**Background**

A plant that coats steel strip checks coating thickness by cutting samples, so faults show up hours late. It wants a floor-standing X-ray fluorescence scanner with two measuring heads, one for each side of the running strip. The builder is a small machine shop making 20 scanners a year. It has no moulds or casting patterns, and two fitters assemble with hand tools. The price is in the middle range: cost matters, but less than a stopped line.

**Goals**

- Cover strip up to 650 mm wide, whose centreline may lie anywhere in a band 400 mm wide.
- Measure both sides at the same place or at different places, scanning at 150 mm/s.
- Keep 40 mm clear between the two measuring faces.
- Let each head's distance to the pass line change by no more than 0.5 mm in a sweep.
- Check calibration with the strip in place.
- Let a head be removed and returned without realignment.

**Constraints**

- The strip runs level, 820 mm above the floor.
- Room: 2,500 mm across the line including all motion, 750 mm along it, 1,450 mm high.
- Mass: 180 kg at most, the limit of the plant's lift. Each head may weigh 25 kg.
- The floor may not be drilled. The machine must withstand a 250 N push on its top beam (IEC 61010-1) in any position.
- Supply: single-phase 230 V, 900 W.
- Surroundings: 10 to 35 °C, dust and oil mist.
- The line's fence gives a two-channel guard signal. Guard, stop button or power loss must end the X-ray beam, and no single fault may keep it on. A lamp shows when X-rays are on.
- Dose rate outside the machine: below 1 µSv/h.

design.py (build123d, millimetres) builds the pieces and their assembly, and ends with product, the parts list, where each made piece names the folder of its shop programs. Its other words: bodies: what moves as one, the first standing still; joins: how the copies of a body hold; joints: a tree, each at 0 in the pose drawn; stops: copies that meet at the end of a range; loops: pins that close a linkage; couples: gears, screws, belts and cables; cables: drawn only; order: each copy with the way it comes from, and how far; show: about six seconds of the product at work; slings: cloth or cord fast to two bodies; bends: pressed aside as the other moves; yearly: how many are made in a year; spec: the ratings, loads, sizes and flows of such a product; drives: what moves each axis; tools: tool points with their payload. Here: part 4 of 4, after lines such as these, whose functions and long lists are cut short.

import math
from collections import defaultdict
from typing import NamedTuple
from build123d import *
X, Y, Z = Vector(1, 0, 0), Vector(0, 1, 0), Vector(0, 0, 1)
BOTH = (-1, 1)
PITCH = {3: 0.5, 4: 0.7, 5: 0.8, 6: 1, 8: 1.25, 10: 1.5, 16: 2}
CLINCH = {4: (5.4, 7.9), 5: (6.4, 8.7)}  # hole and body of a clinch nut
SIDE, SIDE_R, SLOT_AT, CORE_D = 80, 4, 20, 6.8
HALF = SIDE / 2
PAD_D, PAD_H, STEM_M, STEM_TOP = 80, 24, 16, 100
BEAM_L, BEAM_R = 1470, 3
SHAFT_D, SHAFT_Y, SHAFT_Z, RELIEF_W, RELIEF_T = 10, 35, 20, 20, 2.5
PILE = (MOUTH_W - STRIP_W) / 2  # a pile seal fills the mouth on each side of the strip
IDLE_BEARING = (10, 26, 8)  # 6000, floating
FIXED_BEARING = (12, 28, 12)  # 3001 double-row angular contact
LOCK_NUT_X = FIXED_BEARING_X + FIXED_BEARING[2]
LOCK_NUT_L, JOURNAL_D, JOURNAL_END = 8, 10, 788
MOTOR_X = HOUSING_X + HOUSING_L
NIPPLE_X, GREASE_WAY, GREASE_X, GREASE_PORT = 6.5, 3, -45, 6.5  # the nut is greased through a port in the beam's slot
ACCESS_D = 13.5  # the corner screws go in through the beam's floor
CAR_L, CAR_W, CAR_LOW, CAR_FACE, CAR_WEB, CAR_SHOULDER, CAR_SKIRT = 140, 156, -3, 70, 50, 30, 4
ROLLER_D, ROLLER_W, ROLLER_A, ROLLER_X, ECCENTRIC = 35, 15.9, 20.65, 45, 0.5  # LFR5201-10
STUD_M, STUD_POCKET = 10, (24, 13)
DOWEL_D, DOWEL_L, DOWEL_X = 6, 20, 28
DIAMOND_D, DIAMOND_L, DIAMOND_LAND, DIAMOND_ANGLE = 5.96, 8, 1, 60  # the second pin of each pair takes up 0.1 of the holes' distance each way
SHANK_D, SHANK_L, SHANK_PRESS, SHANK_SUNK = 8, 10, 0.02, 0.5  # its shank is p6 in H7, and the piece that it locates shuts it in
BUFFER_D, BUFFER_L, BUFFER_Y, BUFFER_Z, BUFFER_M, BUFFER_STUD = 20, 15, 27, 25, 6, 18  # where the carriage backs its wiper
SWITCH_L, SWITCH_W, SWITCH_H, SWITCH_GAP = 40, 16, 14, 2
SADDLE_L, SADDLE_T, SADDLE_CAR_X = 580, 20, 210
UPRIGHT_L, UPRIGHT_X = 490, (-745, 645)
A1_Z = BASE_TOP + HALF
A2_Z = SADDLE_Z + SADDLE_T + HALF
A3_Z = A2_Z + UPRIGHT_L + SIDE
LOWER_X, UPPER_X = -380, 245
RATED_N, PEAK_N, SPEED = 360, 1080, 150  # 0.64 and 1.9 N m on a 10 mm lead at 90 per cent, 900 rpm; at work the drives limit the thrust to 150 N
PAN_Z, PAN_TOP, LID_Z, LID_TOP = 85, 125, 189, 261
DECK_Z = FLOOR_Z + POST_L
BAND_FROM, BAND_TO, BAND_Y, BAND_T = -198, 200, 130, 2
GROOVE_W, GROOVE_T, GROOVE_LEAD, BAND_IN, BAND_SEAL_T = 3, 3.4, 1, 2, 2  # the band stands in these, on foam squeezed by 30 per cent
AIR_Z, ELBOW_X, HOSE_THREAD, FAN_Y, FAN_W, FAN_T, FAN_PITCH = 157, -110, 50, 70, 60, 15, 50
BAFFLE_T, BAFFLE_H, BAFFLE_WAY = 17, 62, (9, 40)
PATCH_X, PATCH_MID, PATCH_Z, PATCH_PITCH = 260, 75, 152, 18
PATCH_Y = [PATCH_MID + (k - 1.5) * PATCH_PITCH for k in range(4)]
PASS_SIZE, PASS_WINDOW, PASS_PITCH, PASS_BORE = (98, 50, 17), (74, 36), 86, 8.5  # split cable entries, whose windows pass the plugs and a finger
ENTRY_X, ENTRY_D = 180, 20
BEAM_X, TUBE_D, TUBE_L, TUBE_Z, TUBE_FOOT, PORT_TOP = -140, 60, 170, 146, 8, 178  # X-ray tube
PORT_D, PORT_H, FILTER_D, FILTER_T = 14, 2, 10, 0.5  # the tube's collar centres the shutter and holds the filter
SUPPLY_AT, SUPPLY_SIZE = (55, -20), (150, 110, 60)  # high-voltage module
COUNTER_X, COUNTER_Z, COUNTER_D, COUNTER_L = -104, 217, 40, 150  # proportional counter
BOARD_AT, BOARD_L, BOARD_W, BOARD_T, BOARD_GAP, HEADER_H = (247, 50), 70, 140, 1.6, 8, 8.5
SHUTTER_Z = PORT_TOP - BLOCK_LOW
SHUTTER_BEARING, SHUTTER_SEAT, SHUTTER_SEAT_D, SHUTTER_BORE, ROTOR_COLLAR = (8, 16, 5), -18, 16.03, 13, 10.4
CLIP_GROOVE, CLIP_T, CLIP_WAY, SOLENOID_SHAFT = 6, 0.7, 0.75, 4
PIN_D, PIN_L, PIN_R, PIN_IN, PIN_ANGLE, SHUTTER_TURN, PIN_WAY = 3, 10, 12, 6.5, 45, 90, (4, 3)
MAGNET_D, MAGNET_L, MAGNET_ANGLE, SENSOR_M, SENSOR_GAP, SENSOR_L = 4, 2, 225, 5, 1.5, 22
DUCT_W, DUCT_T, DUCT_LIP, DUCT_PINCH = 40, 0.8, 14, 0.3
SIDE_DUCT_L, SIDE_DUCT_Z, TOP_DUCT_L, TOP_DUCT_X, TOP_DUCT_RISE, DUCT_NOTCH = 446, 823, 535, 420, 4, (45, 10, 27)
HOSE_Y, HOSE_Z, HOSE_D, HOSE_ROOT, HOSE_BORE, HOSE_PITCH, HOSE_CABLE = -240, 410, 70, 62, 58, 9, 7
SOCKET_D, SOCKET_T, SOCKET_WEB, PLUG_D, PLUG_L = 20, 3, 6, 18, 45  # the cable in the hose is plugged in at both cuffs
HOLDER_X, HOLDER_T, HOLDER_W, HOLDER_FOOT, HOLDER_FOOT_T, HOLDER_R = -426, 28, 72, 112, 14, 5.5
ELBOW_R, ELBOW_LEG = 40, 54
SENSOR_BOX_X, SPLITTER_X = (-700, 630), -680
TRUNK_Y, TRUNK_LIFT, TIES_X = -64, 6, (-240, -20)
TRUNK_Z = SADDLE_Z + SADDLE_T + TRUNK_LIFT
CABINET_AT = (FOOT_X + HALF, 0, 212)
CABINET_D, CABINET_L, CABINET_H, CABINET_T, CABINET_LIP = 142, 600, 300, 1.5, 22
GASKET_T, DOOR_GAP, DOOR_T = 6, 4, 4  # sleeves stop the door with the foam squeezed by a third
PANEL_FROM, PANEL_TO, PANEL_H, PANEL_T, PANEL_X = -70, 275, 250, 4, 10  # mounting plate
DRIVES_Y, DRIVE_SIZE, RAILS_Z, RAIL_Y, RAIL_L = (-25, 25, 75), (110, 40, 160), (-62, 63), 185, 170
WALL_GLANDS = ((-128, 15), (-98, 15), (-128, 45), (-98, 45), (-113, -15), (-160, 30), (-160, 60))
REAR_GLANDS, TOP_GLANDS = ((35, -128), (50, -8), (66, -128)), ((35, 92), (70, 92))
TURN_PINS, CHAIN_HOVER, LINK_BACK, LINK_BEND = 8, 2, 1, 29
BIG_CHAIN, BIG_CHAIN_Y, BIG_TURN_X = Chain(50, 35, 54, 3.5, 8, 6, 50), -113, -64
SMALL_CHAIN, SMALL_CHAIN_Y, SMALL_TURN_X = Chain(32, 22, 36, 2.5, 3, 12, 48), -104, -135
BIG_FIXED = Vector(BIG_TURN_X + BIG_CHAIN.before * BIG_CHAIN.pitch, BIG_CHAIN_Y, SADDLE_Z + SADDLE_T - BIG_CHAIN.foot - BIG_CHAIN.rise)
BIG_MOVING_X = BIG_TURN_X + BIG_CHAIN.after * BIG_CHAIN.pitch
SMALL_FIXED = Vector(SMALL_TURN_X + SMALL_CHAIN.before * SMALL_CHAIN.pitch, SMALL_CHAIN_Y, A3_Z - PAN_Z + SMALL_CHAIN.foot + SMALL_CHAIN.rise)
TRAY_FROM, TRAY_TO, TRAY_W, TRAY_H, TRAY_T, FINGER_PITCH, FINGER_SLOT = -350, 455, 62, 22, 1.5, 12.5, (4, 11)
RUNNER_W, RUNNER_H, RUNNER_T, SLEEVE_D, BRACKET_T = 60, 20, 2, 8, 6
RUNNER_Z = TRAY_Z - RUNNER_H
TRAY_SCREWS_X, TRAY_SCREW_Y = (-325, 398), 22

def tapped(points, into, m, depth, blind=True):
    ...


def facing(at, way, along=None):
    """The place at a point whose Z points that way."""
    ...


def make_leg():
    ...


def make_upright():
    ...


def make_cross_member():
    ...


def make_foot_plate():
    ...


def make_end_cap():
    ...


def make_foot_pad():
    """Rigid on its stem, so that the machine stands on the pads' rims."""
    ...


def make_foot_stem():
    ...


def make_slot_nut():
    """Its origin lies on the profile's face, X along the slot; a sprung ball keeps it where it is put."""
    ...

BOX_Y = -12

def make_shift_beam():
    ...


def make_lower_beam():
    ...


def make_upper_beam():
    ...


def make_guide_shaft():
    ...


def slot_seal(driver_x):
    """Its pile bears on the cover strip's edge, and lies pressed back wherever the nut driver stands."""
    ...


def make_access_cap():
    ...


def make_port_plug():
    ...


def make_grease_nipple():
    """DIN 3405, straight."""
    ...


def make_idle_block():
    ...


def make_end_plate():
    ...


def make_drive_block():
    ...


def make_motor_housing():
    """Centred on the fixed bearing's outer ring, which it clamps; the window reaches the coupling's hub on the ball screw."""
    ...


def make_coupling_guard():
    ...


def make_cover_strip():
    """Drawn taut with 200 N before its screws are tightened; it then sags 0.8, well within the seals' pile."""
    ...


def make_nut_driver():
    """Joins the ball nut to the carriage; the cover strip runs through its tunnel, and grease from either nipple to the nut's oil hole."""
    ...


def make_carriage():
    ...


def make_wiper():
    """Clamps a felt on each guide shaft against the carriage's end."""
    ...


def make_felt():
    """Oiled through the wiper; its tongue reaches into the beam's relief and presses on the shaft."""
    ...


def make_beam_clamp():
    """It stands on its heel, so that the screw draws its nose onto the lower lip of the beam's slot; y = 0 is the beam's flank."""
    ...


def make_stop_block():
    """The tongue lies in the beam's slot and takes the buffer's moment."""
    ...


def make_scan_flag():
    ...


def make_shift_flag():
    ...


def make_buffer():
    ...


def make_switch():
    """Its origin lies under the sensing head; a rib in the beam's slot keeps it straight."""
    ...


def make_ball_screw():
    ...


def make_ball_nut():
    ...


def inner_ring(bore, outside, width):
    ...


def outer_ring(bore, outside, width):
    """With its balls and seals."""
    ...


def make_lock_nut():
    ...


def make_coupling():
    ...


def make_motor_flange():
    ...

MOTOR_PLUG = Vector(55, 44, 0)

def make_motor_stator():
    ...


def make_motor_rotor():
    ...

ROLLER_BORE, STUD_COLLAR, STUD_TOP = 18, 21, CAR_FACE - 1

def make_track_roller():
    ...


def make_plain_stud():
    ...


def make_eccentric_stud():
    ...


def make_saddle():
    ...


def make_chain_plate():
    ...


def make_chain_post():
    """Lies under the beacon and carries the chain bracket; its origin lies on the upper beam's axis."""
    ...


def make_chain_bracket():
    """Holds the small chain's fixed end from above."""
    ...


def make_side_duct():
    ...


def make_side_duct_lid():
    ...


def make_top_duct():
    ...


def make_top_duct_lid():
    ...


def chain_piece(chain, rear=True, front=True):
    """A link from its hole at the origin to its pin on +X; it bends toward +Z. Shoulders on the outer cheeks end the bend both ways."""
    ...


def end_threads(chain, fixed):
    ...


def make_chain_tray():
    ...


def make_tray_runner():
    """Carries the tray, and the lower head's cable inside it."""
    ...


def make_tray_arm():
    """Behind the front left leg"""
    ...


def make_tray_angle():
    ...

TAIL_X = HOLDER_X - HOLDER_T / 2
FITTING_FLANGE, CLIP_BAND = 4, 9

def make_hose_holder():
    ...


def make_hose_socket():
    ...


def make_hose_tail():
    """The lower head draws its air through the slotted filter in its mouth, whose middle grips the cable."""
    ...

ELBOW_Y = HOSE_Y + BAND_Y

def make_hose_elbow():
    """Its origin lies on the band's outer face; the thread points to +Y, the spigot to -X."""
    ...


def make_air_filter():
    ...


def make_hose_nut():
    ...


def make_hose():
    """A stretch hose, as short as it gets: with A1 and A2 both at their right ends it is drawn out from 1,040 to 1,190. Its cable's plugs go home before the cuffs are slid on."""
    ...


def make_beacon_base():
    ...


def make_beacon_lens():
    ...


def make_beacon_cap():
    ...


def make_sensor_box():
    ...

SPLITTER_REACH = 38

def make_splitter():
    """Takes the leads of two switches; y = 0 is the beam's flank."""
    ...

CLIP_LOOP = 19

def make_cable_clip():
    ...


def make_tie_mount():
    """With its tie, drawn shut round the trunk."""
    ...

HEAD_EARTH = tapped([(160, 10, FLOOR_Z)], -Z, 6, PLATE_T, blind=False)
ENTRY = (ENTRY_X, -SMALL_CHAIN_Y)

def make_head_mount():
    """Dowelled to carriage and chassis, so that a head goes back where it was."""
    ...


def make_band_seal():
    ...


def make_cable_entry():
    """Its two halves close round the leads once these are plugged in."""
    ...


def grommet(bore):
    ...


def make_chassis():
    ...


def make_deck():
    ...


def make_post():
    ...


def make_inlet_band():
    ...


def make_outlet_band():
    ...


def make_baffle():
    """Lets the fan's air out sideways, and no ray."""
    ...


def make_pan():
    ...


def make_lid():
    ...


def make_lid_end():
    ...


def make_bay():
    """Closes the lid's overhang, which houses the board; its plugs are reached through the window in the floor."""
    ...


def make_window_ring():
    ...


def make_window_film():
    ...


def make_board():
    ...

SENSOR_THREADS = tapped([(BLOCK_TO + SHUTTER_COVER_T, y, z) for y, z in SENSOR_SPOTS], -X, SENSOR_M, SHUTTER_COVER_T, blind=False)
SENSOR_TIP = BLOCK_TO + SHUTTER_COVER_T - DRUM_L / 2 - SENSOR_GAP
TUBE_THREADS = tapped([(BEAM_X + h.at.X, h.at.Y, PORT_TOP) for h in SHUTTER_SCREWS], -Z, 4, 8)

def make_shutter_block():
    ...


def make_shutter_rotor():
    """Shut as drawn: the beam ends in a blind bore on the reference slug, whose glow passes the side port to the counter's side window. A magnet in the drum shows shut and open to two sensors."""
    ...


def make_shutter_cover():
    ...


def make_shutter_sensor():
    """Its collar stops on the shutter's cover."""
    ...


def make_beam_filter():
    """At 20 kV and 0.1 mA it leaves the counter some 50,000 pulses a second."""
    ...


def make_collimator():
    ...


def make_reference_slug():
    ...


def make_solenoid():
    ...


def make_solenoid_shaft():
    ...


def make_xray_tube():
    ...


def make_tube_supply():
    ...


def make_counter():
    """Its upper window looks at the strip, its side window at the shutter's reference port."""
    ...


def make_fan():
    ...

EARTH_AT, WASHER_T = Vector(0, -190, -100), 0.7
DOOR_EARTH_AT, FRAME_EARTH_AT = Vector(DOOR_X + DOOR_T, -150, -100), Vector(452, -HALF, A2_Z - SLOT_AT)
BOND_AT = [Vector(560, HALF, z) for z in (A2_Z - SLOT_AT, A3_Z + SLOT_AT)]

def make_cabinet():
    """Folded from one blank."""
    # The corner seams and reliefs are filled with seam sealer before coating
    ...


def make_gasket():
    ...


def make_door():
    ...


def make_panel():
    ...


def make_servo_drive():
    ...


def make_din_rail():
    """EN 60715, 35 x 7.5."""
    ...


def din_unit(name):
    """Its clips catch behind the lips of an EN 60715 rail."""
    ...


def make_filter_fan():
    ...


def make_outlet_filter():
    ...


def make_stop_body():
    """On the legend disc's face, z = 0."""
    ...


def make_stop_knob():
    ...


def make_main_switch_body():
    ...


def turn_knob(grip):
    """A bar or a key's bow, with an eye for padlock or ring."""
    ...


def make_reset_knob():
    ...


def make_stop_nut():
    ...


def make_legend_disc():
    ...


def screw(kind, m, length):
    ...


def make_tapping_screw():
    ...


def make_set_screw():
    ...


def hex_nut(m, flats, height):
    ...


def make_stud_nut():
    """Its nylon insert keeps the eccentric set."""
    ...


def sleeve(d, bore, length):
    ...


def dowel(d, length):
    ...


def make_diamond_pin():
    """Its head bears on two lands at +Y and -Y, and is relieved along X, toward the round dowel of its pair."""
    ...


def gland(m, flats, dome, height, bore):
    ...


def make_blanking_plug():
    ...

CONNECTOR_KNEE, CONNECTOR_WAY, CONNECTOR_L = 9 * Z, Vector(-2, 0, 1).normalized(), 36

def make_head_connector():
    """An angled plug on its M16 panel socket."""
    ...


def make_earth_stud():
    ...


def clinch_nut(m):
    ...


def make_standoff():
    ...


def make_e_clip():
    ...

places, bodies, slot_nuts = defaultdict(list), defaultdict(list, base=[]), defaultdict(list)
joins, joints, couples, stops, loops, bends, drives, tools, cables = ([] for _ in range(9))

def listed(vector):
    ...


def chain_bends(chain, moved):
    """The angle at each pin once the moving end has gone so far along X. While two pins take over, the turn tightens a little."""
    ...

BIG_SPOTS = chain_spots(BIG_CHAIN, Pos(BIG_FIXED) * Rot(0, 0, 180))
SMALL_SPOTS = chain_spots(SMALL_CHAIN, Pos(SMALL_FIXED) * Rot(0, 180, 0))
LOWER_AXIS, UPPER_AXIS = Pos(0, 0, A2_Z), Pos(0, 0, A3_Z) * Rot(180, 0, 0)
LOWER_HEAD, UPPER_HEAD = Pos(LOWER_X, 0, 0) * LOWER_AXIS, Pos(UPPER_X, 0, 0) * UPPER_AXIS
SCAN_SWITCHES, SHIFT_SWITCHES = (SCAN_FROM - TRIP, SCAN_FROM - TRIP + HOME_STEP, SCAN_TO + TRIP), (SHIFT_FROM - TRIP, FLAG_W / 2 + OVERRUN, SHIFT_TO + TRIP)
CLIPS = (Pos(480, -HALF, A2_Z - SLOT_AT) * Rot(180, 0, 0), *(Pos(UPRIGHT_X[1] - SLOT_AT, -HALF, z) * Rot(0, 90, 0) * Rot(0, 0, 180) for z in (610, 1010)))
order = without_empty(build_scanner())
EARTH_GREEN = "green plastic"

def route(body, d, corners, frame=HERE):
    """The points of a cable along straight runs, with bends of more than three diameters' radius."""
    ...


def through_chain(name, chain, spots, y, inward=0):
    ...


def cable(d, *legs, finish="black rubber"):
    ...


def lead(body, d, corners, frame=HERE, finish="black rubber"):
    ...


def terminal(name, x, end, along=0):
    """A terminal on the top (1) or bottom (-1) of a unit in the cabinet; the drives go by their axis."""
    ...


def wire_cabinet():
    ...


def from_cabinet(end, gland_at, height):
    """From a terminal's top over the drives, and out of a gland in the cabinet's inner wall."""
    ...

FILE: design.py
def wire_axes():
    d, lanes, low, high = 8, (-13.5, -4.5, 4.5, 13.5), BIG_FIXED.Z, BIG_SPOTS[-1].position.Z
    plug, loop = Vector(MOTOR_X, 0, 0) + MOTOR_PLUG, [(at * Pos(0, 13, CLIP_LOOP)).position for at in CLIPS]

    def big_chain(end, gland_at, height, lane, corner, onward):
        y = BIG_CHAIN_Y + lanes[lane]
        start = from_cabinet(end, gland_at, height) + [(BIG_FIXED.X + 62, y, low), (BIG_FIXED.X + 20, y, low)]
        out = [(BIG_MOVING_X + 20, y, high), (BIG_MOVING_X + 75, y, high), (400, loop[0].Y + 4.5 * corner[0], loop[0].Z + 4.5 * corner[1])]
        return route("base", d, start) + through_chain("big chain", BIG_CHAIN, BIG_SPOTS, lanes[lane]) + route("frame", d, out + [(540, *out[-1][1:])] + onward)

    def climb(side):
        x, y = loop[1].X + 4.5 * side, loop[1].Y + 4.5 * -side
        return [(x - 30, y, loop[0].Z + 4.5), (x, y, 560), (x, y, 1030)]

    duct_y, duct_z, up, down = -HALF - DUCT_W / 2, A3_Z + SLOT_AT + TOP_DUCT_RISE, SMALL_FIXED, SMALL_SPOTS[-1].position
    mouth = (UPPER_HEAD * facing((*ENTRY, PAN_Z), -Z, X) * Pos(CONNECTOR_KNEE + CONNECTOR_L * CONNECTOR_WAY)).position
    to_head = climb(-1) + [(665, duct_y, 1075), (665, duct_y, duct_z), (115, duct_y, duct_z), (105, up.Y, up.Z), (up.X + 20, up.Y, up.Z)]
    cable(
        d,
        big_chain(terminal("Terminal strip", 44, 1), WALL_GLANDS[2], 348, 1, (1, 1), to_head),
        through_chain("small chain", SMALL_CHAIN, SMALL_SPOTS, 0),
        route("upper head", d, [down + 20 * X, down + 70 * X, mouth + 14 * CONNECTOR_WAY, mouth]),
    )
    cable(d, big_chain(terminal("A3", 100, 1), WALL_GLANDS[0], 326, 0, (-1, 1), climb(1) + [(750, -57, 1054), (790, 85, 1054), (plug.X, 85, A3_Z), plug + A3_Z * Z]))
    cable(d, big_chain(terminal("A2", 85, 1), WALL_GLANDS[3], 326, 2, (-1, -1), [(760, -57, 486), (790, 85, 486), (plug.X, 85, A2_Z), plug + A2_Z * Z]))
    cable(d, big_chain(terminal("Terminal strip", 58, 1), WALL_GLANDS[1], 348, 3, (1, -1), [(590, -28, 477), (SENSOR_BOX_X[1] - 9, -28, 477)]))
    start = terminal("A1", TOP_GLANDS[1][0], 1, TOP_GLANDS[1][1] - DRIVES_Y[2])
    lead("base", d, [start, (start.X, start.Y, 416), (plug.X, start.Y, A1_Z), plug + A1_Z * Z])

    # The O-frame's own earth, 6 mm2, lies on the other cables in the big chain
    stud_at, (y, z), inward = Vector(CABINET_AT) + EARTH_AT, WALL_GLANDS[5], 9
    out = [stud_at + Vector(10, 0, 3), stud_at + Vector(10, 0, 50), (535, y, CABINET_AT[2] + z - 35), (535, y, CABINET_AT[2] + z), (CABINET_AT[0] - 38, y, CABINET_AT[2] + z)]
    cable(
        5,
        route("base", 5, out + [(BIG_FIXED.X + 62, BIG_CHAIN_Y, low + inward), (BIG_FIXED.X + 20, BIG_CHAIN_Y, low + inward)]),
        through_chain("big chain", BIG_CHAIN, BIG_SPOTS, 0, inward),
        route("frame", 5, [(BIG_MOVING_X + 20, BIG_CHAIN_Y, high - inward), (BIG_MOVING_X + 110, BIG_CHAIN_Y, high - inward), FRAME_EARTH_AT + Vector(-35, -28, 0), FRAME_EARTH_AT + Vector(-5, -3, 0)]),
        finish=EARTH_GREEN,
    )

    lower, upper = (at + Vector(5, 3.5, 0) for at in BOND_AT)
    lead("frame", 5, [lower, (UPRIGHT_X[1], lower.Y, lower.Z), (UPRIGHT_X[1], upper.Y, upper.Z), upper], finish=EARTH_GREEN)

    # The left sensor box has its own trunk, beside the earth
    lane, left, box_z, along = BIG_CHAIN_Y + 7, SENSOR_BOX_X[0], A2_Z - HALF - 18, (TRUNK_Y, TRUNK_Z)
    onward = [(330, lane, high - inward), (330, TRUNK_Y, 508), (200, TRUNK_Y, 508), (180, *along), (-310, *along), (-345, TRUNK_Y, 488), (-345, 62, 488), (-380, 62, 498), (-660, 62, 498), (left, 62, box_z), (left, BOX_Y + 25, box_z)]
    cable(
        5,
        route("base", 5, from_cabinet(terminal("Controller", 51, 1, -12), WALL_GLANDS[6], 348) + [(BIG_FIXED.X + 62, lane, low + inward), (BIG_FIXED.X + 20, lane, low + inward)]),
        through_chain("big chain", BIG_CHAIN, BIG_SPOTS, 7, inward),
        route("frame", 5, [(BIG_MOVING_X + 20, lane, high - inward), *onward]),
    )

    # The lower head's cable goes on inside the hose
    z = RUNNER_Z + RUNNER_H / 2
    lead("base", HOSE_CABLE, from_cabinet(terminal("Terminal strip", 28, 1), WALL_GLANDS[4], 348) + [(TRAY_SCREWS_X[1], BIG_CHAIN_Y, z), (TRAY_FROM - 25, BIG_CHAIN_Y, z), (-385, HOSE_Y, z + 20), (-372, HOSE_Y, HOSE_Z), (TAIL_X - FITTING_FLANGE + SOCKET_T + 11, HOSE_Y, HOSE_Z)])


def wire_switches():
    flank, box_z, (left, right) = HALF + SWITCH_W / 2, A2_Z - HALF - 18, SENSOR_BOX_X
    gland_at, control = Vector(CABINET_AT) + Vector(*TOP_GLANDS[0], CABINET_H / 2), terminal("Controller", 31, 1, 12)
    for k, x in enumerate(SHIFT_SWITCHES):
        y, out = 4 * k, gland_at + Vector(0, 3.1 * (k - 1), 0)
        lead("base", 3, [(x, -flank, A1_Z - 27), (x, -flank, 361), (x, y, 361), (375 - y, y, 361), (375 - y, out.Y, 361), (400, out.Y, 372), (495, out.Y, 372), (500, out.Y, 402), (out.X, out.Y, 402), (out.X, out.Y, 352 - k), (control.X, control.Y + y, 352 - k), control + y * Y])
    for frame, back in ((LOWER_AXIS, 1), (UPPER_AXIS, -1)):
        for k, x in enumerate(SCAN_SWITCHES[:2]):
            y, z, over, port = back * (flank - 2 + 4 * k), 48 + 4 * k, -640 - 6 * k, SPLITTER_X + 12 - 24 * k
            crossing = [(over, -46, z)] if back > 0 else []
            lead("frame", 3, [(x, y, -27), (x, y, -38), (over, y, -38), (over, y, z), *crossing, (port, -46, z), (port, -46, SPLITTER_REACH + 7 - SLOT_AT)], frame)
    x, duct_x = SCAN_SWITCHES[2], [x + HALF + DUCT_W / 2 for x in UPRIGHT_X]
    lead("frame", 3, [(x, flank, A2_Z - 27), (x, flank, 497), (560, flank, 497), (right, flank, box_z), (right, BOX_Y + 25, box_z)])
    down_right = lambda y: [(duct_x[1], y, 1054), (duct_x[1], y, 588), (duct_x[1], y - 50, 588), (duct_x[1] - 10, y - 50, box_z - 4), (680, y - 8, box_z), (right + 9, y - 8, box_z)]
    lead("frame", 3, [(x, flank, A3_Z + 27), (x, flank, A3_Z + 38), (duct_x[1], flank, A3_Z + 38), (duct_x[1], flank, 1054), *down_right(-14)])
    lead("frame", 4, [(0, -14, 1165), (0, -34, 1165), (60, -34, 1158), (110, -50, 1140), (duct_x[1], -50, 1140), (duct_x[1], -50, 1054), *down_right(-22)])
    lead("frame", 4, [(SPLITTER_X, -46, A2_Z - SLOT_AT - 9), (SPLITTER_X, -46, box_z + 14), (SPLITTER_X + 12, -20, box_z), (left + 9, -20, box_z)])
    lead("frame", 4, [(SPLITTER_X - 18, 46, 1087), (-720, 46, 1087), (-720, 46, 1040), (duct_x[0], 46, 1040), (duct_x[0], 5, 1056), (duct_x[0], -20, 1056), (duct_x[0], -20, 588), (duct_x[0], -62, 588), (-735, -62, 560), (-735, -46, box_z), (-735, -20, box_z), (left - 9, -20, box_z)])


def wire_head(body, frame, inlet):
    """The inlet is the way from the head's socket to the inside of the shield."""

    def to_board(k, y=0, z=0):
        y, z, x = PATCH_Y[k] + y, PATCH_Z + z, PATCH_X - z
        return [(BAND_TO - 55, y, z), (x, y, z), (x, y, DECK_Z - BOARD_GAP - BOARD_T - HEADER_H)]

    side, earth, apart = SUPPLY_AT[1] + SUPPLY_SIZE[1] / 2, HEAD_EARTH[0].at + 2 * Z, 1.6
    lead(body, 5, inlet(0) + to_board(0), frame)
    lead(body, 3, inlet(4.2) + [earth + Vector(0, math.copysign(25, inlet(0)[-1][1]), 1), earth + math.copysign(5, inlet(0)[-1][1]) * Y], frame, EARTH_GREEN)
    lead(body, 3, [earth - 5 * X, (SUPPLY_AT[0] + SUPPLY_SIZE[0] / 2, earth.Y, earth.Z + 6)], frame, EARTH_GREEN)
    lead(body, 5, [(80, side, PATCH_Z), (80, PATCH_Y[1], PATCH_Z), *to_board(1)], frame)
    lead(body, 3, [(BEAM_X - 38, 17, SHUTTER_Z), (BEAM_X - 38, 105, SHUTTER_Z), (110, 105, SHUTTER_Z), *to_board(2, apart, apart)], frame)
    lead(body, 3, [(BAND_FROM + 10, FAN_Y + FAN_W / 2, AIR_Z), (BAND_FROM + 10, 116, AIR_Z), (110, 116, AIR_Z), *to_board(2, apart, -apart)], frame)
    for way, h in zip(BOTH, SENSOR_THREADS):
        end = Vector(BEAM_X, 0, SHUTTER_Z) + h.at + (SENSOR_L - SENSOR_TIP) * X
        x, y = end.X + 30 - 4 * way, 78 + 2 * way
        lead(body, 3, [end, (x, end.Y, end.Z), (x, y, end.Z), (110, y, end.Z), *to_board(2, -apart, -way * apart)], frame)
    lead(body, 3, [(COUNTER_X, COUNTER_L / 2, COUNTER_Z), (COUNTER_X, 120, COUNTER_Z), (110, 120, COUNTER_Z), *to_board(3, apart)], frame)
    lead(body, 3, [(BEAM_X + 15, TUBE_L / 2, PATCH_Z + 8), (BEAM_X + 15, PATCH_Y[3] - apart, PATCH_Z + 8), *to_board(3, -apart)], frame)
    lead(body, 6, [(10, side, TUBE_Z), (10, 108, TUBE_Z), (BEAM_X, 108, TUBE_Z), (BEAM_X, TUBE_L / 2, TUBE_Z)], frame, "red rubber")


def from_elbow(lower):
    z = AIR_Z - lower
    return [(ELBOW_X - ELBOW_LEG + SOCKET_T + 11, HOSE_Y, z), (ELBOW_X, HOSE_Y, z), (ELBOW_X, -104, z), (BAND_TO - 55, -104, z)]


def from_pan(aside):
    x, y = ENTRY[0] + aside - 1.5, ENTRY[1]
    return [(x, y, PAN_Z + 11), (x, y, 132), (BAND_TO - 55 + aside, y - 14, 132)]


wire_cabinet()
wire_axes()
wire_switches()
wire_head("lower head", LOWER_HEAD, from_elbow)
wire_head("upper head", UPPER_HEAD, from_pan)


# ---------------------------------------------------------------- at work


def pose(a1, a2, a3, seconds):
    move = {"A1": a1, "A2": a2, "A3": a3}
    for name, chain, moved in (("big chain", BIG_CHAIN, a1), ("small chain", SMALL_CHAIN, a3)):
        now, drawn = chain_bends(chain, moved), chain_bends(chain, 0)
        move.update({f"{name} pin {k + 1}": round(now[k] - drawn[k], 3) for k in range(1, chain.links) if k != chain.links - 3})
    return {"move": move, "seconds": seconds, "steady": True}


def scan_cycle():
    """The heads meet and open their shutters, then sweep the strip together while the frame follows it."""
    step, meet, sweep = SMALL_CHAIN.pitch, 8, 8
    apart, seconds = UPPER_X - LOWER_X, round(step / SPEED, 2)
    closing = [pose(0, (apart - meet * step) * k / meet, -k * step, round((apart / meet - step) / SPEED, 2)) for k in range(1, meet + 1)]
    sweeping = [pose(-k * BIG_CHAIN.pitch / 2, apart - (meet + k) * step, -(meet + k) * step, seconds) for k in range(1, sweep + 1)]
    shutters = lambda angle: {"move": {"lower head shutter": angle, "upper head shutter": angle}, "light": bool(angle), "seconds": 0.4}
    return [*closing, shutters(SHUTTER_TURN), *sweeping, shutters(0)]


# ---------------------------------------------------------------- pieces

PROFILE, PLATE, FOLDING, MILD, GALVANISED = "aluminium 6063-T6", "aluminium 6061-T6", "aluminium 5052-H32", "steel DC01", "galvanised steel DX51D"
STAINLESS, BRASS, STRUCTURAL = "stainless steel 304", "brass C360", "mild steel S235"
BRIGHT, DARK, BLACK, WHITE, PLASTIC = "aluminium", "#1e1e20 anodised", "black paint", "#f1f0ea paint", "black plastic"


def made(material, finish, *names, **more):
    return {name: {"folder": name.lower().replace(" ", "_"), "material": material, "finish": finish, **more} for name in names}


def unit(name, material, finish, grams, *threads, **more):
    return {"bought": name, "material": material, "finish": finish, "grams": grams, **({"threads": list(threads)} if threads else {}), **more}


def thread(male, d, start, end, pitch=None):
    return {"male": male, "d": d, "pitch": pitch or PITCH[d], "from": listed(Vector(start)), "to": listed(Vector(end))}


def threads_of(holes):
    return [thread(False, h.d, h.at, h.at + h.into * h.depth) for h in holes]


def web_thread(root):
    return thread(False, 16, Vector(root) + SOCKET_T * X, Vector(root) + (SOCKET_T + SOCKET_WEB) * X, 1.5)


def control(name, title, body, knob, grams):
    return {f"{name} body": unit(title, "PA6", body, grams[0], thread(True, 22, (0, 0, 0), -16 * Z, 1)), f"{name} knob": unit(title, "PA6", knob, grams[1])}


def chain_parts(name, chain, grams):
    title = f"energy chain {chain.height} x {chain.width}, pitch {chain.pitch}"
    ends = {
        f"{name} {end} end": unit(f"{title}, {end} end bracket with brass inserts and cable ties", "PA6-GF30", PLASTIC, grams, *threads_of(tapped(end_threads(chain, end == "fixed"), Z, 4, 4 + CHAIN_HOVER)))
        for end in ("fixed", "moving")
    }
    return {f"{name} link": unit(f"{title}, link", "PA6-GF30", PLASTIC, grams), **ends}


MOTOR = "AC servo motor 230 V 200 W 0.64 N m, 60 flange, with absolute encoder"
BALL_SCREW, TRACK_ROLLER, FOOT = "ball screw 16 x 10 with flange nut and machined ends", "track roller LFR5201-10 with stud", "rigid levelling foot 80 x M16"
SOLENOID, STOP_BUTTON = "rotary solenoid 24 V 5 W, 90 degrees, with return spring", "emergency stop button 22 mm, latching, two NC contacts"
BEACON, THRUST_BEARING = "LED beacon 70 mm red 24 V 2 W", "double-row angular contact ball bearing 3001-2RS"
CAR_STUD = (CAR_SHOULDER - SHAFT_Z + 26, STUD_TOP - SHAFT_Z)

pieces = {
    **made(PROFILE, BRIGHT, "Leg", "Upright", "Cross member", "Shift beam", "Lower beam", "Upper beam", "Carriage", "Tray runner"),
    **made(PLATE, BRIGHT, "Saddle", "Head mount", "Nut driver", "Beam clamp", "Stop block", "Chassis", "Deck", "Window ring"),
    **made(PLATE, DARK, "Foot plate", "Idle block", "Drive block", "Motor housing", "Hose holder", "Baffle"),
    **made(FOLDING, WHITE, "Pan", "Lid", "Lid end", "Bay"),
    **made(FOLDING, BRIGHT, "Door", "Mounting plate"),
    **made(MILD, BLACK, "Inlet band", "Outlet band"),
    **made(STRUCTURAL, BLACK, "Scan flag", "Shift flag", "Chain post", "Chain bracket", "Chain plate"),
    **made(STRUCTURAL, "zinc steel", "Tray arm", "Tray angle"),
    **made(MILD, "#dcdcd8 paint", "Cabinet"),
    **made(GALVANISED, "zinc steel", "Side duct", "Top duct", "Chain tray"),
    **made(GALVANISED, "zinc steel", "Side duct lid", "Top duct lid", flexible=True),
    **made(STAINLESS, "stainless steel", "End plate", "Cover strip"),
    **made(BRASS, "brass", "Post", "Shutter block", "Shutter rotor", "Collimator"),
    **made("brass C260", "brass", "Shutter cover"),
    **made("acetal (POM)", PLASTIC, "Wiper"),
    **made("felt", "#d8d4c8 felt", "Felt"),
    **made("acrylic", "clear", "Coupling guard"),
    **made("foam", "black rubber", "Gasket"),
    **made("FR4", "green plastic", "Head board"),
    "Foot pad": unit(FOOT, "PA6-GF30", PLASTIC, 110),
    "Foot stem": unit(FOOT, "steel", "zinc steel", 145, thread(True, STEM_M, (0, 0, PAD_H + 6), (0, 0, STEM_TOP))),
    "End cap": unit("profile end cap 80 x 80 with ribbed pegs", "PA6-GF30", PLASTIC, 35),
    "Slot nut": unit("slot nut 8, M6, with spring ball", "steel", "zinc steel", 11, thread(False, 6, (0, 0, -3.5), (0, 0, -11))),
    "Guide shaft": unit(f"hardened and ground shaft 10 h6 x {BEAM_L}, with ends of 6 g6", "steel", "steel", 910),
    **{f"{axis} slot seal": unit(f"self-adhesive pile seal {PILE:g} x {PILE:g}", "fabric", PLASTIC, 12, flexible=True) for axis in ("A1", "A2", "A3")},
    "Access cap": unit(f"flush rubber plug {ACCESS_D}", "rubber", "light grey plastic", 0.7),
    "Port plug": unit(f"pull-tab rubber plug {GREASE_PORT}", "rubber", "light grey plastic", 0.3),
    "Grease nipple": unit("flush grease nipple DIN 3405 M6", "steel", "zinc steel", 2, thread(True, 6, (0, 0, 0), -5 * Z)),
    "Ball screw": unit(BALL_SCREW, "steel", "steel", 2150, thread(True, 12, LOCK_NUT_X * X, (LOCK_NUT_X + LOCK_NUT_L + 1) * X, 1)),
    "Ball nut": unit(BALL_SCREW, "steel", "steel", 250),
    "Fixed bearing inner ring": unit(THRUST_BEARING, "steel", "steel", 12),
    "Fixed bearing outer ring": unit(THRUST_BEARING, "steel", "steel", 20),
    "Lock nut": unit("shaft lock nut M12 x 1 with locking screw", "steel", "blackened steel", 14, thread(False, 12, (0, 0, 0), LOCK_NUT_L * Z, 1)),
    "Coupling": unit("metal bellows coupling 30 x 35, 4.5 N m, clamp hubs 10 and 14", "aluminium", BRIGHT, 50),
    "Motor flange": unit(MOTOR, "aluminium", BRIGHT, 80),
    "Motor stator": unit(MOTOR, "steel", BLACK, 680),
    "Motor rotor": unit(MOTOR, "steel", "steel", 240),
    "Track roller": unit(TRACK_ROLLER, "steel", "steel", 65),
    "Plain stud": unit(TRACK_ROLLER, "steel", "steel", 70, thread(True, STUD_M, CAR_STUD[0] * Z, CAR_STUD[1] * Z)),
    "Eccentric stud": unit(TRACK_ROLLER, "steel", "steel", 70, thread(True, STUD_M, (ECCENTRIC, 0, CAR_STUD[0]), (ECCENTRIC, 0, CAR_STUD[1]))),
    "Buffer": unit("rubber buffer 20 x 15, 70 Shore A, with stud M6 x 18", "rubber", "black rubber", 14, thread(True, BUFFER_M, (0, 0, 0), -BUFFER_STUD * Z)),
    "Switch": unit("inductive proximity switch 24 V PNP, 4 mm range, flat body with the sensing head at one end", "PBT-GF30", PLASTIC, 18),
    "Splitter": unit("two-way M8 sensor splitter", "PBT-GF30", PLASTIC, 20),
    "Sensor box": unit("four-way M8 sensor junction box with 8-pole trunk socket", "PBT-GF30", PLASTIC, 60),
    "Cable clip": unit("cable holder for slot 8", "PA6", PLASTIC, 5),
    "Tie mount": unit("self-adhesive cable tie mount 19 x 13 with tie", "PA6", PLASTIC, 1.5),
    **chain_parts("Big chain", BIG_CHAIN, 40),
    **chain_parts("Small chain", SMALL_CHAIN, 12),
    "Hose": unit("spiral stretch hose 60, 1.1 to 1.6 m, coated fabric, with cuffs, worm-drive clips and drawn-in coiled 24 V cable, 8 cores and earth, with keyed push-pull plugs", "fabric", PLASTIC, 830),
    "Hose tail": unit("hose tail 60 x M50 with intake filter, cable grip and socket web", "PA6", PLASTIC, 70, thread(True, HOSE_THREAD, (0, 0, 0), (HOLDER_T + 10) * X, 1.5), web_thread((-FITTING_FLANGE, 0, 0))),
    "Hose elbow": unit("hose elbow 60 x M50 with socket web", "PA6", "#55585c plastic", 330, thread(True, HOSE_THREAD, (0, 0, 0), 12 * Y, 1.5), web_thread((-ELBOW_LEG, ELBOW_Y, 0))),
    "Hose socket": unit("M16 panel socket for a keyed push-pull plug, 8 poles 5 A and earth", "PA6", PLASTIC, 15, thread(True, 16, (0, 0, 0), -11 * Z, 1.5)),
    "Air filter": unit("vent plug M50 with filter", "PA6", PLASTIC, 25, thread(True, HOSE_THREAD, (0, 0, 0), 12 * Y, 1.5)),
    "Hose nut": unit("lock nut M50 x 1.5", "PA6", PLASTIC, 9, thread(False, HOSE_THREAD, (0, 0, 0), 8 * Z, 1.5)),
    "Beacon base": unit(BEACON, "PC", PLASTIC, 110),
    "Beacon lens": unit(BEACON, "PC", "#d81418 plastic", 50),
    "Beacon cap": unit(BEACON, "PC", "#7a1012 plastic", 20),
    "Xray tube": unit("shielded X-ray tube 50 kV 50 W with thermistor", "brass", "steel", 1900, *threads_of(TUBE_THREADS)),
    "Tube supply": unit("high-voltage module 24 V to 50 kV 50 W, with interlock and 0 to 10 V set-points and monitors for kV and mA", "aluminium", BRIGHT, 1600),
    "Counter": unit("sealed proportional counter with two beryllium windows, preamplifier (10 mV a keV) and bias supply", "aluminium", "steel", 350),
    "Beam filter": unit(f"aluminium filter foil {FILTER_D} x {FILTER_T}", "aluminium", BRIGHT, 0.1),
    "Shutter sensor": unit("magnetic proximity switch M5, 24 V PNP", "brass", "steel", 4, thread(True, SENSOR_M, (0, 0, 0), -SENSOR_TIP * Z)),
    "Band seal": unit(f"self-adhesive foam tape {GROOVE_W} x {BAND_SEAL_T}", "foam", "black rubber", 1),
    "Cable entry": unit("split cable entry frame 98 x 50 with four slit grommets", "PA6", PLASTIC, 55),
    "Grommet": unit(f"push-in cable grommet {ENTRY_D}", "rubber", "black rubber", 2),
    "Blind grommet": unit(f"push-in blind grommet {ENTRY_D}", "rubber", "black rubber", 3),
    "Fan": unit("fan 60 x 15, 24 V 2 W", "PBT-GF30", PLASTIC, 40),
    "Solenoid": unit(SOLENOID, "steel", "zinc steel", 110),
    "Solenoid shaft": unit(SOLENOID, "steel", "steel", 3),
    "Reference slug": unit("certified zinc reference slug 5 mm", "zinc", "zinc", 0.5),
    "Window film": unit("X-ray window film 76 x 0.25", "PET", "#f1f0ea plastic", 2),
    "Spacer": unit("spacer sleeve 6 x 3.2 x 8", "PA6", "white plastic", 0.2),
    "Sleeve": unit("spacer sleeve 8 x 5.3 x 18", "steel", "zinc steel", 4),
    "Door sleeve": unit("spacer sleeve 8 x 5.3 x 4", "steel", "zinc steel", 1),
    "Earth washer": unit("toothed lock washer DIN 6797 M6", "steel", "zinc steel", 0.3),
    "Head connector": unit("M16 panel socket with angled keyed plug, 8 poles 5 A and earth", "PA6", PLASTIC, 45, thread(True, 16, (0, 0, 0), -11 * Z, 1.5)),
    "Blanking plug": unit("blanking plug M16", "PA6", PLASTIC, 3, thread(True, 16, (0, 0, 0), -11 * Z, 1.5)),
    "Filter fan": unit("filter fan 116 x 116, 24 V 4 W", "ABS", "#c9c8c0 plastic", 220),
    "Outlet filter": unit("outlet filter 116 x 116", "ABS", "#c9c8c0 plastic", 90),
    **control("Stop", STOP_BUTTON, "#c81418 plastic", "#d81418 plastic", (45, 20)),
    **control("Main switch", "two-pole main switch 230 V 16 A for a 22 mm hole, padlockable", "light grey plastic", PLASTIC, (90, 12)),
    **control("Key switch", "key switch 22 mm, two contacts, key free when off", PLASTIC, "steel", (45, 15)),
    **control("Reset", "push button 22 mm with spring return, one NO contact", PLASTIC, "#2050b0 plastic", (35, 5)),
    "Stop nut": unit("mounting nut M22 x 1", "PA6", PLASTIC, 3, thread(False, 22, (0, 0, 0), 7 * Z, 1)),
    "Legend disc": unit("emergency stop backing disc", "PVC", "#f0a81e plastic", 9),
    "Servo drive": unit("servo drive 230 V 200 W, 1.6 A rated, 4.8 A peak, with two-channel safe torque off and dynamic brake", "PC-ABS", "dark grey plastic", 750),
    "DIN rail": unit(f"top-hat rail EN 60715 35 x 7.5 x {RAIL_L}", "steel", "zinc steel", 55),
    "Breaker": unit("two-pole circuit breaker 230 V C10", "PA6", "light grey plastic", 230),
    "Mains filter": unit("mains filter 230 V 10 A", "PA6", "light grey plastic", 300),
    "Contactor": unit("contactor 230 V 12 A, coil 24 V 3 W, with mirror contact", "PA6", "dark grey plastic", 330),
    "Terminal block": unit("terminal block L N PE 4 mm2", "PA6", "grey plastic", 50),
    "Power supply": unit("power supply 230 V to 24 V 10 A", "aluminium", BRIGHT, 700),
    "Controller": unit("motion controller 24 V 8 W, EtherCAT, RS-485, 16 inputs, 8 outputs", "PC-ABS", "dark grey plastic", 320),
    "Safety relay": unit("configurable safety relay 24 V 5 W, 20 inputs, four pulse-tested outputs 2 A, current-monitored lamp output", "PA6", "yellow plastic", 240),
    "Fuse unit": unit("electronic circuit breaker 24 V, eight channels set to 1 to 4 A", "PA6", "light grey plastic", 170),
    "Terminal strip": unit("multi-level terminal strip 1.5 mm2, 24 ways and earth", "PA6", "grey plastic", 90),
    **{f"{name} {ring} ring": {"bought": f"BEARING {size}"} for name, size in (("Idle bearing", 6000), ("Shutter bearing", 688)) for ring in ("inner", "outer")},
    "Gland M16": {"bought": "GLAND M16"},
    "Gland nut M16": {"bought": "ISO4035 M16x1.5"},
    "Magnet": {"bought": f"MAGNET {MAGNET_D}x{MAGNET_L}"},
    "Set screw": {"bought": "ISO4026 M4x4"},
    "Tapping screw": {"bought": "TAPPING 2.9x6.5"},
    "Door pin": {"bought": "STUD M6x16"},
    "Foot nut": {"bought": "ISO4035 M16"},
    "Stud nut": {"bought": "ISO7040 M10"},
    "Earth nut": {"bought": "ISO4032 M6"},
    "Earth stud": {"bought": "STUD M6x16"},
    **{f"Clinch nut M{m}": {"bought": f"CLINCH M{m}"} for m in CLINCH},
    "Standoff": {"bought": f"STANDOFF M5x{PANEL_X}"},
    "Dowel": {"bought": f"ISO2338 {DOWEL_D}x{DOWEL_L}"},
    "Diamond pin": unit(f"small-head diamond locating pin, hardened, shank {SHANK_D} p6 x {SHANK_L}, head {DIAMOND_D} x {DIAMOND_L}", "steel", "steel", 5),
    "Stop pin": {"bought": f"ISO2338 {PIN_D}x{PIN_L}"},
    "E clip": {"bought": f"DIN6799 {CLIP_GROOVE}"},
    # The screws of the modules and the shutters go in with medium thread locker
    **{name: {"bought": {"Cap": "ISO4762", "Button": "ISO7380", "Sunk": "ISO10642"}[name.split()[0]] + " " + name.split()[2]} for name in places if " screw M" in name},
}


def cooling(head, intake):
    """The fan draws room air from the intake over the tube and out through the baffle: 1 l/s takes 1.2 W a kelvin, so a head's 21 W (tube and supply 12, solenoid 5, fan 2, board 2) warm it by 18 K at most, and by 6 K with what the covers shed."""
    outlet = head * Pos(BAND_FROM - BAFFLE_WAY[0] / 2, BAND_Y - 10, AIR_Z)
    return {"of": "air", "bar": 0, "in": listed(intake), "out": listed(outlet.position), "bore": 8}


def copies(name, shape):
    return [at * shape for at in places[name]]


if __name__ == "__main__":
    assembly = Compound(
        children=[
            *copies("Leg", make_leg()),  # Leg
            *copies("Upright", make_upright()),  # Upright
            *copies("Cross member", make_cross_member()),  # Cross member
            *copies("Shift beam", make_shift_beam()),  # Shift beam
            *copies("Lower beam", make_lower_beam()),  # Lower beam
            *copies("Upper beam", make_upper_beam()),  # Upper beam
            *copies("Carriage", make_carriage()),  # Carriage
            *copies("Tray runner", make_tray_runner()),  # Tray runner
            *copies("Saddle", make_saddle()),  # Saddle
            *copies("Head mount", make_head_mount()),  # Head mount
            *copies("Nut driver", make_nut_driver()),  # Nut driver
            *copies("Beam clamp", make_beam_clamp()),  # Beam clamp
            *copies("Stop block", make_stop_block()),  # Stop block
            *copies("Chassis", make_chassis()),  # Chassis
            *copies("Deck", make_deck()),  # Deck
            *copies("Window ring", make_window_ring()),  # Window ring
            *copies("Foot plate", make_foot_plate()),  # Foot plate
            *copies("Idle block", make_idle_block()),  # Idle block
            *copies("Drive block", make_drive_block()),  # Drive block
            *copies("Motor housing", make_motor_housing()),  # Motor housing
            *copies("Hose holder", make_hose_holder()),  # Hose holder
            *copies("Baffle", make_baffle()),  # Baffle
            *copies("Pan", make_pan()),  # Pan
            *copies("Lid", make_lid()),  # Lid
            *copies("Lid end", make_lid_end()),  # Lid end
            *copies("Bay", make_bay()),  # Bay
            *copies("Door", make_door()),  # Door
            *copies("Mounting plate", make_panel()),  # Mounting plate
            *copies("Inlet band", make_inlet_band()),  # Inlet band
            *copies("Outlet band", make_outlet_band()),  # Outlet band
            *copies("Scan flag", make_scan_flag()),  # Scan flag
            *copies("Shift flag", make_shift_flag()),  # Shift flag
            *copies("Chain post", make_chain_post()),  # Chain post
            *copies("Chain bracket", make_chain_bracket()),  # Chain bracket
            *copies("Chain plate", make_chain_plate()),  # Chain plate

            *copies("Tray arm", make_tray_arm()),  # Tray arm
            *copies("Tray angle", make_tray_angle()),  # Tray angle
            *copies("Cabinet", make_cabinet()),  # Cabinet
            *copies("Side duct", make_side_duct()),  # Side duct
            *copies("Top duct", make_top_duct()),  # Top duct
            *copies("Chain tray", make_chain_tray()),  # Chain tray
            *copies("Side duct lid", make_side_duct_lid()),  # Side duct lid
            *copies("Top duct lid", make_top_duct_lid()),  # Top duct lid
            *copies("End plate", make_end_plate()),  # End plate
            *copies("Cover strip", make_cover_strip()),  # Cover strip
            *copies("Post", make_post()),  # Post
            *copies("Shutter block", make_shutter_block()),  # Shutter block
            *copies("Shutter rotor", make_shutter_rotor()),  # Shutter rotor
            *copies("Collimator", make_collimator()),  # Collimator
            *copies("Shutter cover", make_shutter_cover()),  # Shutter cover
            *copies("Wiper", make_wiper()),  # Wiper
            *copies("Felt", make_felt()),  # Felt
            *copies("Coupling guard", make_coupling_guard()),  # Coupling guard
            *copies("Gasket", make_gasket()),  # Gasket
            *copies("Head board", make_board()),  # Head board
            *copies("Foot pad", make_foot_pad()),  # Foot pad
            *copies("Foot stem", make_foot_stem()),  # Foot stem
            *copies("End cap", make_end_cap()),  # End cap
            *copies("Slot nut", make_slot_nut()),  # Slot nut
            *copies("Guide shaft", make_guide_shaft()),  # Guide shaft
            *copies("A1 slot seal", slot_seal(SADDLE_CAR_X)),  # A1 slot seal
            *copies("A2 slot seal", slot_seal(LOWER_X)),  # A2 slot seal
            *copies("A3 slot seal", slot_seal(UPPER_X)),  # A3 slot seal
            *copies("Access cap", make_access_cap()),  # Access cap
            *copies("Port plug", make_port_plug()),  # Port plug
            *copies("Grease nipple", make_grease_nipple()),  # Grease nipple
            *copies("Ball screw", make_ball_screw()),  # Ball screw
            *copies("Ball nut", make_ball_nut()),  # Ball nut
            *copies("Fixed bearing inner ring", inner_ring(*FIXED_BEARING)),  # Fixed bearing inner ring
            *copies("Fixed bearing outer ring", outer_ring(*FIXED_BEARING)),  # Fixed bearing outer ring
            *copies("Lock nut", make_lock_nut()),  # Lock nut
            *copies("Coupling", make_coupling()),  # Coupling
            *copies("Motor flange", make_motor_flange()),  # Motor flange
            *copies("Motor stator", make_motor_stator()),  # Motor stator
            *copies("Motor rotor", make_motor_rotor()),  # Motor rotor
            *copies("Track roller", make_track_roller()),  # Track roller
            *copies("Plain stud", make_plain_stud()),  # Plain stud
            *copies("Eccentric stud", make_eccentric_stud()),  # Eccentric stud
            *copies("Buffer", make_buffer()),  # Buffer
            *copies("Switch", make_switch()),  # Switch
            *copies("Splitter", make_splitter()),  # Splitter
            *copies("Sensor box", make_sensor_box()),  # Sensor box
            *copies("Cable clip", make_cable_clip()),  # Cable clip
            *copies("Tie mount", make_tie_mount()),  # Tie mount
            *copies("Big chain link", chain_piece(BIG_CHAIN)),  # Big chain link
            *copies("Big chain fixed end", chain_piece(BIG_CHAIN, rear=False)),  # Big chain fixed end
            *copies("Big chain moving end", chain_piece(BIG_CHAIN, front=False)),  # Big chain moving end
            *copies("Small chain link", chain_piece(SMALL_CHAIN)),  # Small chain link
            *copies("Small chain fixed end", chain_piece(SMALL_CHAIN, rear=False)),  # Small chain fixed end
            *copies("Small chain moving end", chain_piece(SMALL_CHAIN, front=False)),  # Small chain moving end
            *copies("Hose", make_hose()),  # Hose
            *copies("Hose tail", make_hose_tail()),  # Hose tail
            *copies("Hose elbow", make_hose_elbow()),  # Hose elbow
            *copies("Hose socket", make_hose_socket()),  # Hose socket
            *copies("Air filter", make_air_filter()),  # Air filter
            *copies("Hose nut", make_hose_nut()),  # Hose nut
            *copies("Beacon base", make_beacon_base()),  # Beacon base
            *copies("Beacon lens", make_beacon_lens()),  # Beacon lens
            *copies("Beacon cap", make_beacon_cap()),  # Beacon cap
            *copies("Xray tube", make_xray_tube()),  # Xray tube
            *copies("Tube supply", make_tube_supply()),  # Tube supply
            *copies("Counter", make_counter()),  # Counter
            *copies("Beam filter", make_beam_filter()),  # Beam filter
            *copies("Shutter sensor", make_shutter_sensor()),  # Shutter sensor
            *copies("Band seal", make_band_seal()),  # Band seal
            *copies("Cable entry", make_cable_entry()),  # Cable entry
            *copies("Grommet", grommet(PASS_BORE)),  # Grommet
            *copies("Blind grommet", grommet(0)),  # Blind grommet
            *copies("Fan", make_fan()),  # Fan
            *copies("Solenoid", make_solenoid()),  # Solenoid
            *copies("Solenoid shaft", make_solenoid_shaft()),  # Solenoid shaft
            *copies("Reference slug", make_reference_slug()),  # Reference slug
            *copies("Window film", make_window_film()),  # Window film
            *copies("Spacer", sleeve(6, 3.2, BOARD_GAP)),  # Spacer
            *copies("Sleeve", sleeve(SLEEVE_D, 5.3, RUNNER_H - RUNNER_T)),  # Sleeve
            *copies("Door sleeve", sleeve(SLEEVE_D, 5.3, DOOR_GAP)),  # Door sleeve
            *copies("Earth washer", sleeve(11, 6.4, WASHER_T)),  # Earth washer
            *copies("Head connector", make_head_connector()),  # Head connector
            *copies("Blanking plug", make_blanking_plug()),  # Blanking plug
            *copies("Filter fan", make_filter_fan()),  # Filter fan
            *copies("Outlet filter", make_outlet_filter()),  # Outlet filter
            *copies("Stop body", make_stop_body()),  # Stop body
            *copies("Stop knob", make_stop_knob()),  # Stop knob
            *copies("Main switch body", make_main_switch_body()),  # Main switch body
            *copies("Main switch knob", turn_knob((40, 12, 16))),  # Main switch knob
            *copies("Key switch body", make_stop_body()),  # Key switch body
            *copies("Key switch knob", turn_knob((22, 2.5, 24))),  # Key switch knob
            *copies("Reset body", make_stop_body()),  # Reset body
            *copies("Reset knob", make_reset_knob()),  # Reset knob
            *copies("Stop nut", make_stop_nut()),  # Stop nut
            *copies("Legend disc", make_legend_disc()),  # Legend disc
            *copies("Servo drive", make_servo_drive()),  # Servo drive
            *copies("DIN rail", make_din_rail()),  # DIN rail
            *copies("Breaker", din_unit("Breaker")),  # Breaker
            *copies("Mains filter", din_unit("Mains filter")),  # Mains filter
            *copies("Contactor", din_unit("Contactor")),  # Contactor
            *copies("Terminal block", din_unit("Terminal block")),  # Terminal block
            *copies("Power supply", din_unit("Power supply")),  # Power supply
            *copies("Controller", din_unit("Controller")),  # Controller
            *copies("Safety relay", din_unit("Safety relay")),  # Safety relay
            *copies("Fuse unit", din_unit("Fuse unit")),  # Fuse unit
            *copies("Terminal strip", din_unit("Terminal strip")),  # Terminal strip
            *copies("Idle bearing inner ring", inner_ring(*IDLE_BEARING)),  # Idle bearing inner ring
            *copies("Idle bearing outer ring", outer_ring(*IDLE_BEARING)),  # Idle bearing outer ring
            *copies("Shutter bearing inner ring", inner_ring(*SHUTTER_BEARING)),  # Shutter bearing inner ring
            *copies("Shutter bearing outer ring", outer_ring(*SHUTTER_BEARING)),  # Shutter bearing outer ring
            *copies("Gland M16", gland(16, 19, 21.2, 25, 9)),  # Gland M16
            *copies("Gland nut M16", hex_nut(16, 24, 8)),  # Gland nut M16
            *copies("Foot nut", hex_nut(16, 24, 8)),  # Foot nut
            *copies("Stud nut", make_stud_nut()),  # Stud nut
            *copies("Earth nut", hex_nut(6, 10, 5.2)),  # Earth nut
            *copies("Earth stud", make_earth_stud()),  # Earth stud
            *copies("Door pin", make_earth_stud()),  # Door pin
            *copies("Clinch nut M4", clinch_nut(4)),  # Clinch nut M4
            *copies("Clinch nut M5", clinch_nut(5)),  # Clinch nut M5
            *copies("Standoff", make_standoff()),  # Standoff
            *copies("Dowel", dowel(DOWEL_D, DOWEL_L)),  # Dowel
            *copies("Diamond pin", make_diamond_pin()),  # Diamond pin
            *copies("Stop pin", dowel(PIN_D, PIN_L)),  # Stop pin
            *copies("E clip", make_e_clip()),  # E clip
            *copies("Magnet", dowel(MAGNET_D, MAGNET_L)),  # Magnet
            *copies("Set screw", make_set_screw()),  # Set screw
            *copies("Tapping screw", make_tapping_screw()),  # Tapping screw
            *copies("Button screw M3x8", screw("Button", 3, 8)),  # Button screw M3x8
            *copies("Button screw M4x6", screw("Button", 4, 6)),  # Button screw M4x6
            *copies("Button screw M4x8", screw("Button", 4, 8)),  # Button screw M4x8
            *copies("Button screw M4x10", screw("Button", 4, 10)),  # Button screw M4x10
            *copies("Button screw M4x12", screw("Button", 4, 12)),  # Button screw M4x12
            *copies("Button screw M5x10", screw("Button", 5, 10)),  # Button screw M5x10
            *copies("Button screw M5x12", screw("Button", 5, 12)),  # Button screw M5x12
            *copies("Button screw M5x16", screw("Button", 5, 16)),  # Button screw M5x16
            *copies("Button screw M5x30", screw("Button", 5, 30)),  # Button screw M5x30
            *copies("Button screw M6x8", screw("Button", 6, 8)),  # Button screw M6x8
            *copies("Button screw M6x12", screw("Button", 6, 12)),  # Button screw M6x12
            *copies("Button screw M6x16", screw("Button", 6, 16)),  # Button screw M6x16
            *copies("Cap screw M3x8", screw("Cap", 3, 8)),  # Cap screw M3x8
            *copies("Cap screw M3x16", screw("Cap", 3, 16)),  # Cap screw M3x16
            *copies("Cap screw M4x12", screw("Cap", 4, 12)),  # Cap screw M4x12
            *copies("Cap screw M4x20", screw("Cap", 4, 20)),  # Cap screw M4x20
            *copies("Cap screw M4x25", screw("Cap", 4, 25)),  # Cap screw M4x25
            *copies("Cap screw M4x55", screw("Cap", 4, 55)),  # Cap screw M4x55
            *copies("Cap screw M5x12", screw("Cap", 5, 12)),  # Cap screw M5x12
            *copies("Cap screw M5x16", screw("Cap", 5, 16)),  # Cap screw M5x16
            *copies("Cap screw M5x20", screw("Cap", 5, 20)),  # Cap screw M5x20
            *copies("Cap screw M5x55", screw("Cap", 5, 55)),  # Cap screw M5x55
            *copies("Cap screw M6x20", screw("Cap", 6, 20)),  # Cap screw M6x20
            *copies("Cap screw M6x25", screw("Cap", 6, 25)),  # Cap screw M6x25
            *copies("Cap screw M6x35", screw("Cap", 6, 35)),  # Cap screw M6x35
            *copies("Cap screw M6x40", screw("Cap", 6, 40)),  # Cap screw M6x40
            *copies("Cap screw M6x60", screw("Cap", 6, 60)),  # Cap screw M6x60
            *copies("Cap screw M8x30", screw("Cap", 8, 30)),  # Cap screw M8x30
            *copies("Cap screw M8x40", screw("Cap", 8, 40)),  # Cap screw M8x40
            *copies("Cap screw M8x45", screw("Cap", 8, 45)),  # Cap screw M8x45
            *copies("Sunk screw M3x12", screw("Sunk", 3, 12)),  # Sunk screw M3x12
            *copies("Sunk screw M6x20", screw("Sunk", 6, 20)),  # Sunk screw M6x20
            *copies("Sunk screw M8x30", screw("Sunk", 8, 30)),  # Sunk screw M8x30
            *copies("Sunk screw M8x100", screw("Sunk", 8, 100)),  # Sunk screw M8x100
        ]
    )

product = {
    "name": "Twin-head O-frame XRF coating thickness scanner",
    "yearly": 20,
    "pieces": pieces,
    "bodies": dict(bodies),
    "joins": joins,
    "joints": joints,
    "couples": couples,
    "stops": stops,
    "loops": loops,
    "bends": bends,
    "drives": drives,
    "tools": tools,
    "slings": [["Hose-1", "base", "lower head"]],  # a wire-spiral hose that rolls and stretches, and never stops the head
    # 230 V, 10 A: mains lead > terminal block > main switch > breaker > filter > 24 V supply, and > contactor > three servo drives.
    # Motors A1, A2, A3: 1.6 A rated, 4.8 A peak, each from its own drive by one 8 mm hybrid cable (three phases and earth of 0.75 mm2, and the encoder pair); A2 and A3 through the big chain.
    # 24 V, 10 A from the supply, all through the fuse unit: controller 0.4 A (fused 1 A), switches 0.2 A (1 A), filter fan 0.2 A (1 A), each head's board 0.2 A (1 A), safety relay with its outputs 2 A (4 A).
    # Limit and home switches: controller inputs. A1 by three 3 mm leads; the four at the left of A2 and A3 by two splitters, the left sensor box and its 5 mm trunk (six cores); the two at the right by the right box and its 8 mm trunk.
    # Heads: eight cores and earth from the terminal strip, the upper by an 8 mm cable through both chains, the lower by a 7 mm cable through runner and hose.
    #   24 V and 0 V come from the fuse unit, RS-485 from the controller; XRAY, INTERLOCK, SHUT and OPEN go to the safety relay alone.
    # Head board: 5 V, 0.1 A for itself and the counter, whose pulses it sorts by height; fan 0.1 A; from XRAY the solenoid (0.2 A) and the tube's supply (0.5 A), which it sets to 20 kV and 0.2 mA at most and reads back.
    # Safety relay, inputs: stop button, key switch and the line's guard (6 mm lead through the rear wall), each on two channels; reset button; the contactor's mirror contact; shut and open of both shutters; the beacon's current.
    # Safety relay, outputs: both torque-off inputs of the drives, the contactor, XRAY, INTERLOCK, and the beacon (2 W, through the right box), which burns whenever XRAY is on or a shutter is not shut.
    #   Stop or guard takes the drives' torque, brakes the motors and drops XRAY and INTERLOCK, so the tubes go dark and the shutters spring shut; either core alone stops a tube, and test pulses find a short between cores.
    #   So does the key, a dead beacon, or a shutter that shows both signals or neither for 0.5 s. Nothing starts again before the reset button is pressed.
    # A beam that finds no head opposite ends in the other axis, whose 9 mm floor leaves less than 1 uSv/h of it.
    # Earth: mains lead > terminal block > stud and terminal strip; from the stud one wire each to the base, the door and the lower beam, and from that to the upper beam. Each motor and each head's chassis has the earth core of its cable.
    # Glands that pass two or three leads have inserts with as many holes, and leads along the beams are tied to the slots every 200
    "cables": cables,
    "order": order,
    "show": scan_cycle(),
    "spec": {
        "grams": 160000,
        "volts": 230,
        "watts": 900,
        "flows": [cooling(LOWER_HEAD, Vector(HOLDER_X, HOSE_Y, HOSE_Z + 12)), cooling(UPPER_HEAD, (UPPER_HEAD * Pos(ELBOW_X, -BAND_Y, AIR_Z)).position)],
    },
}
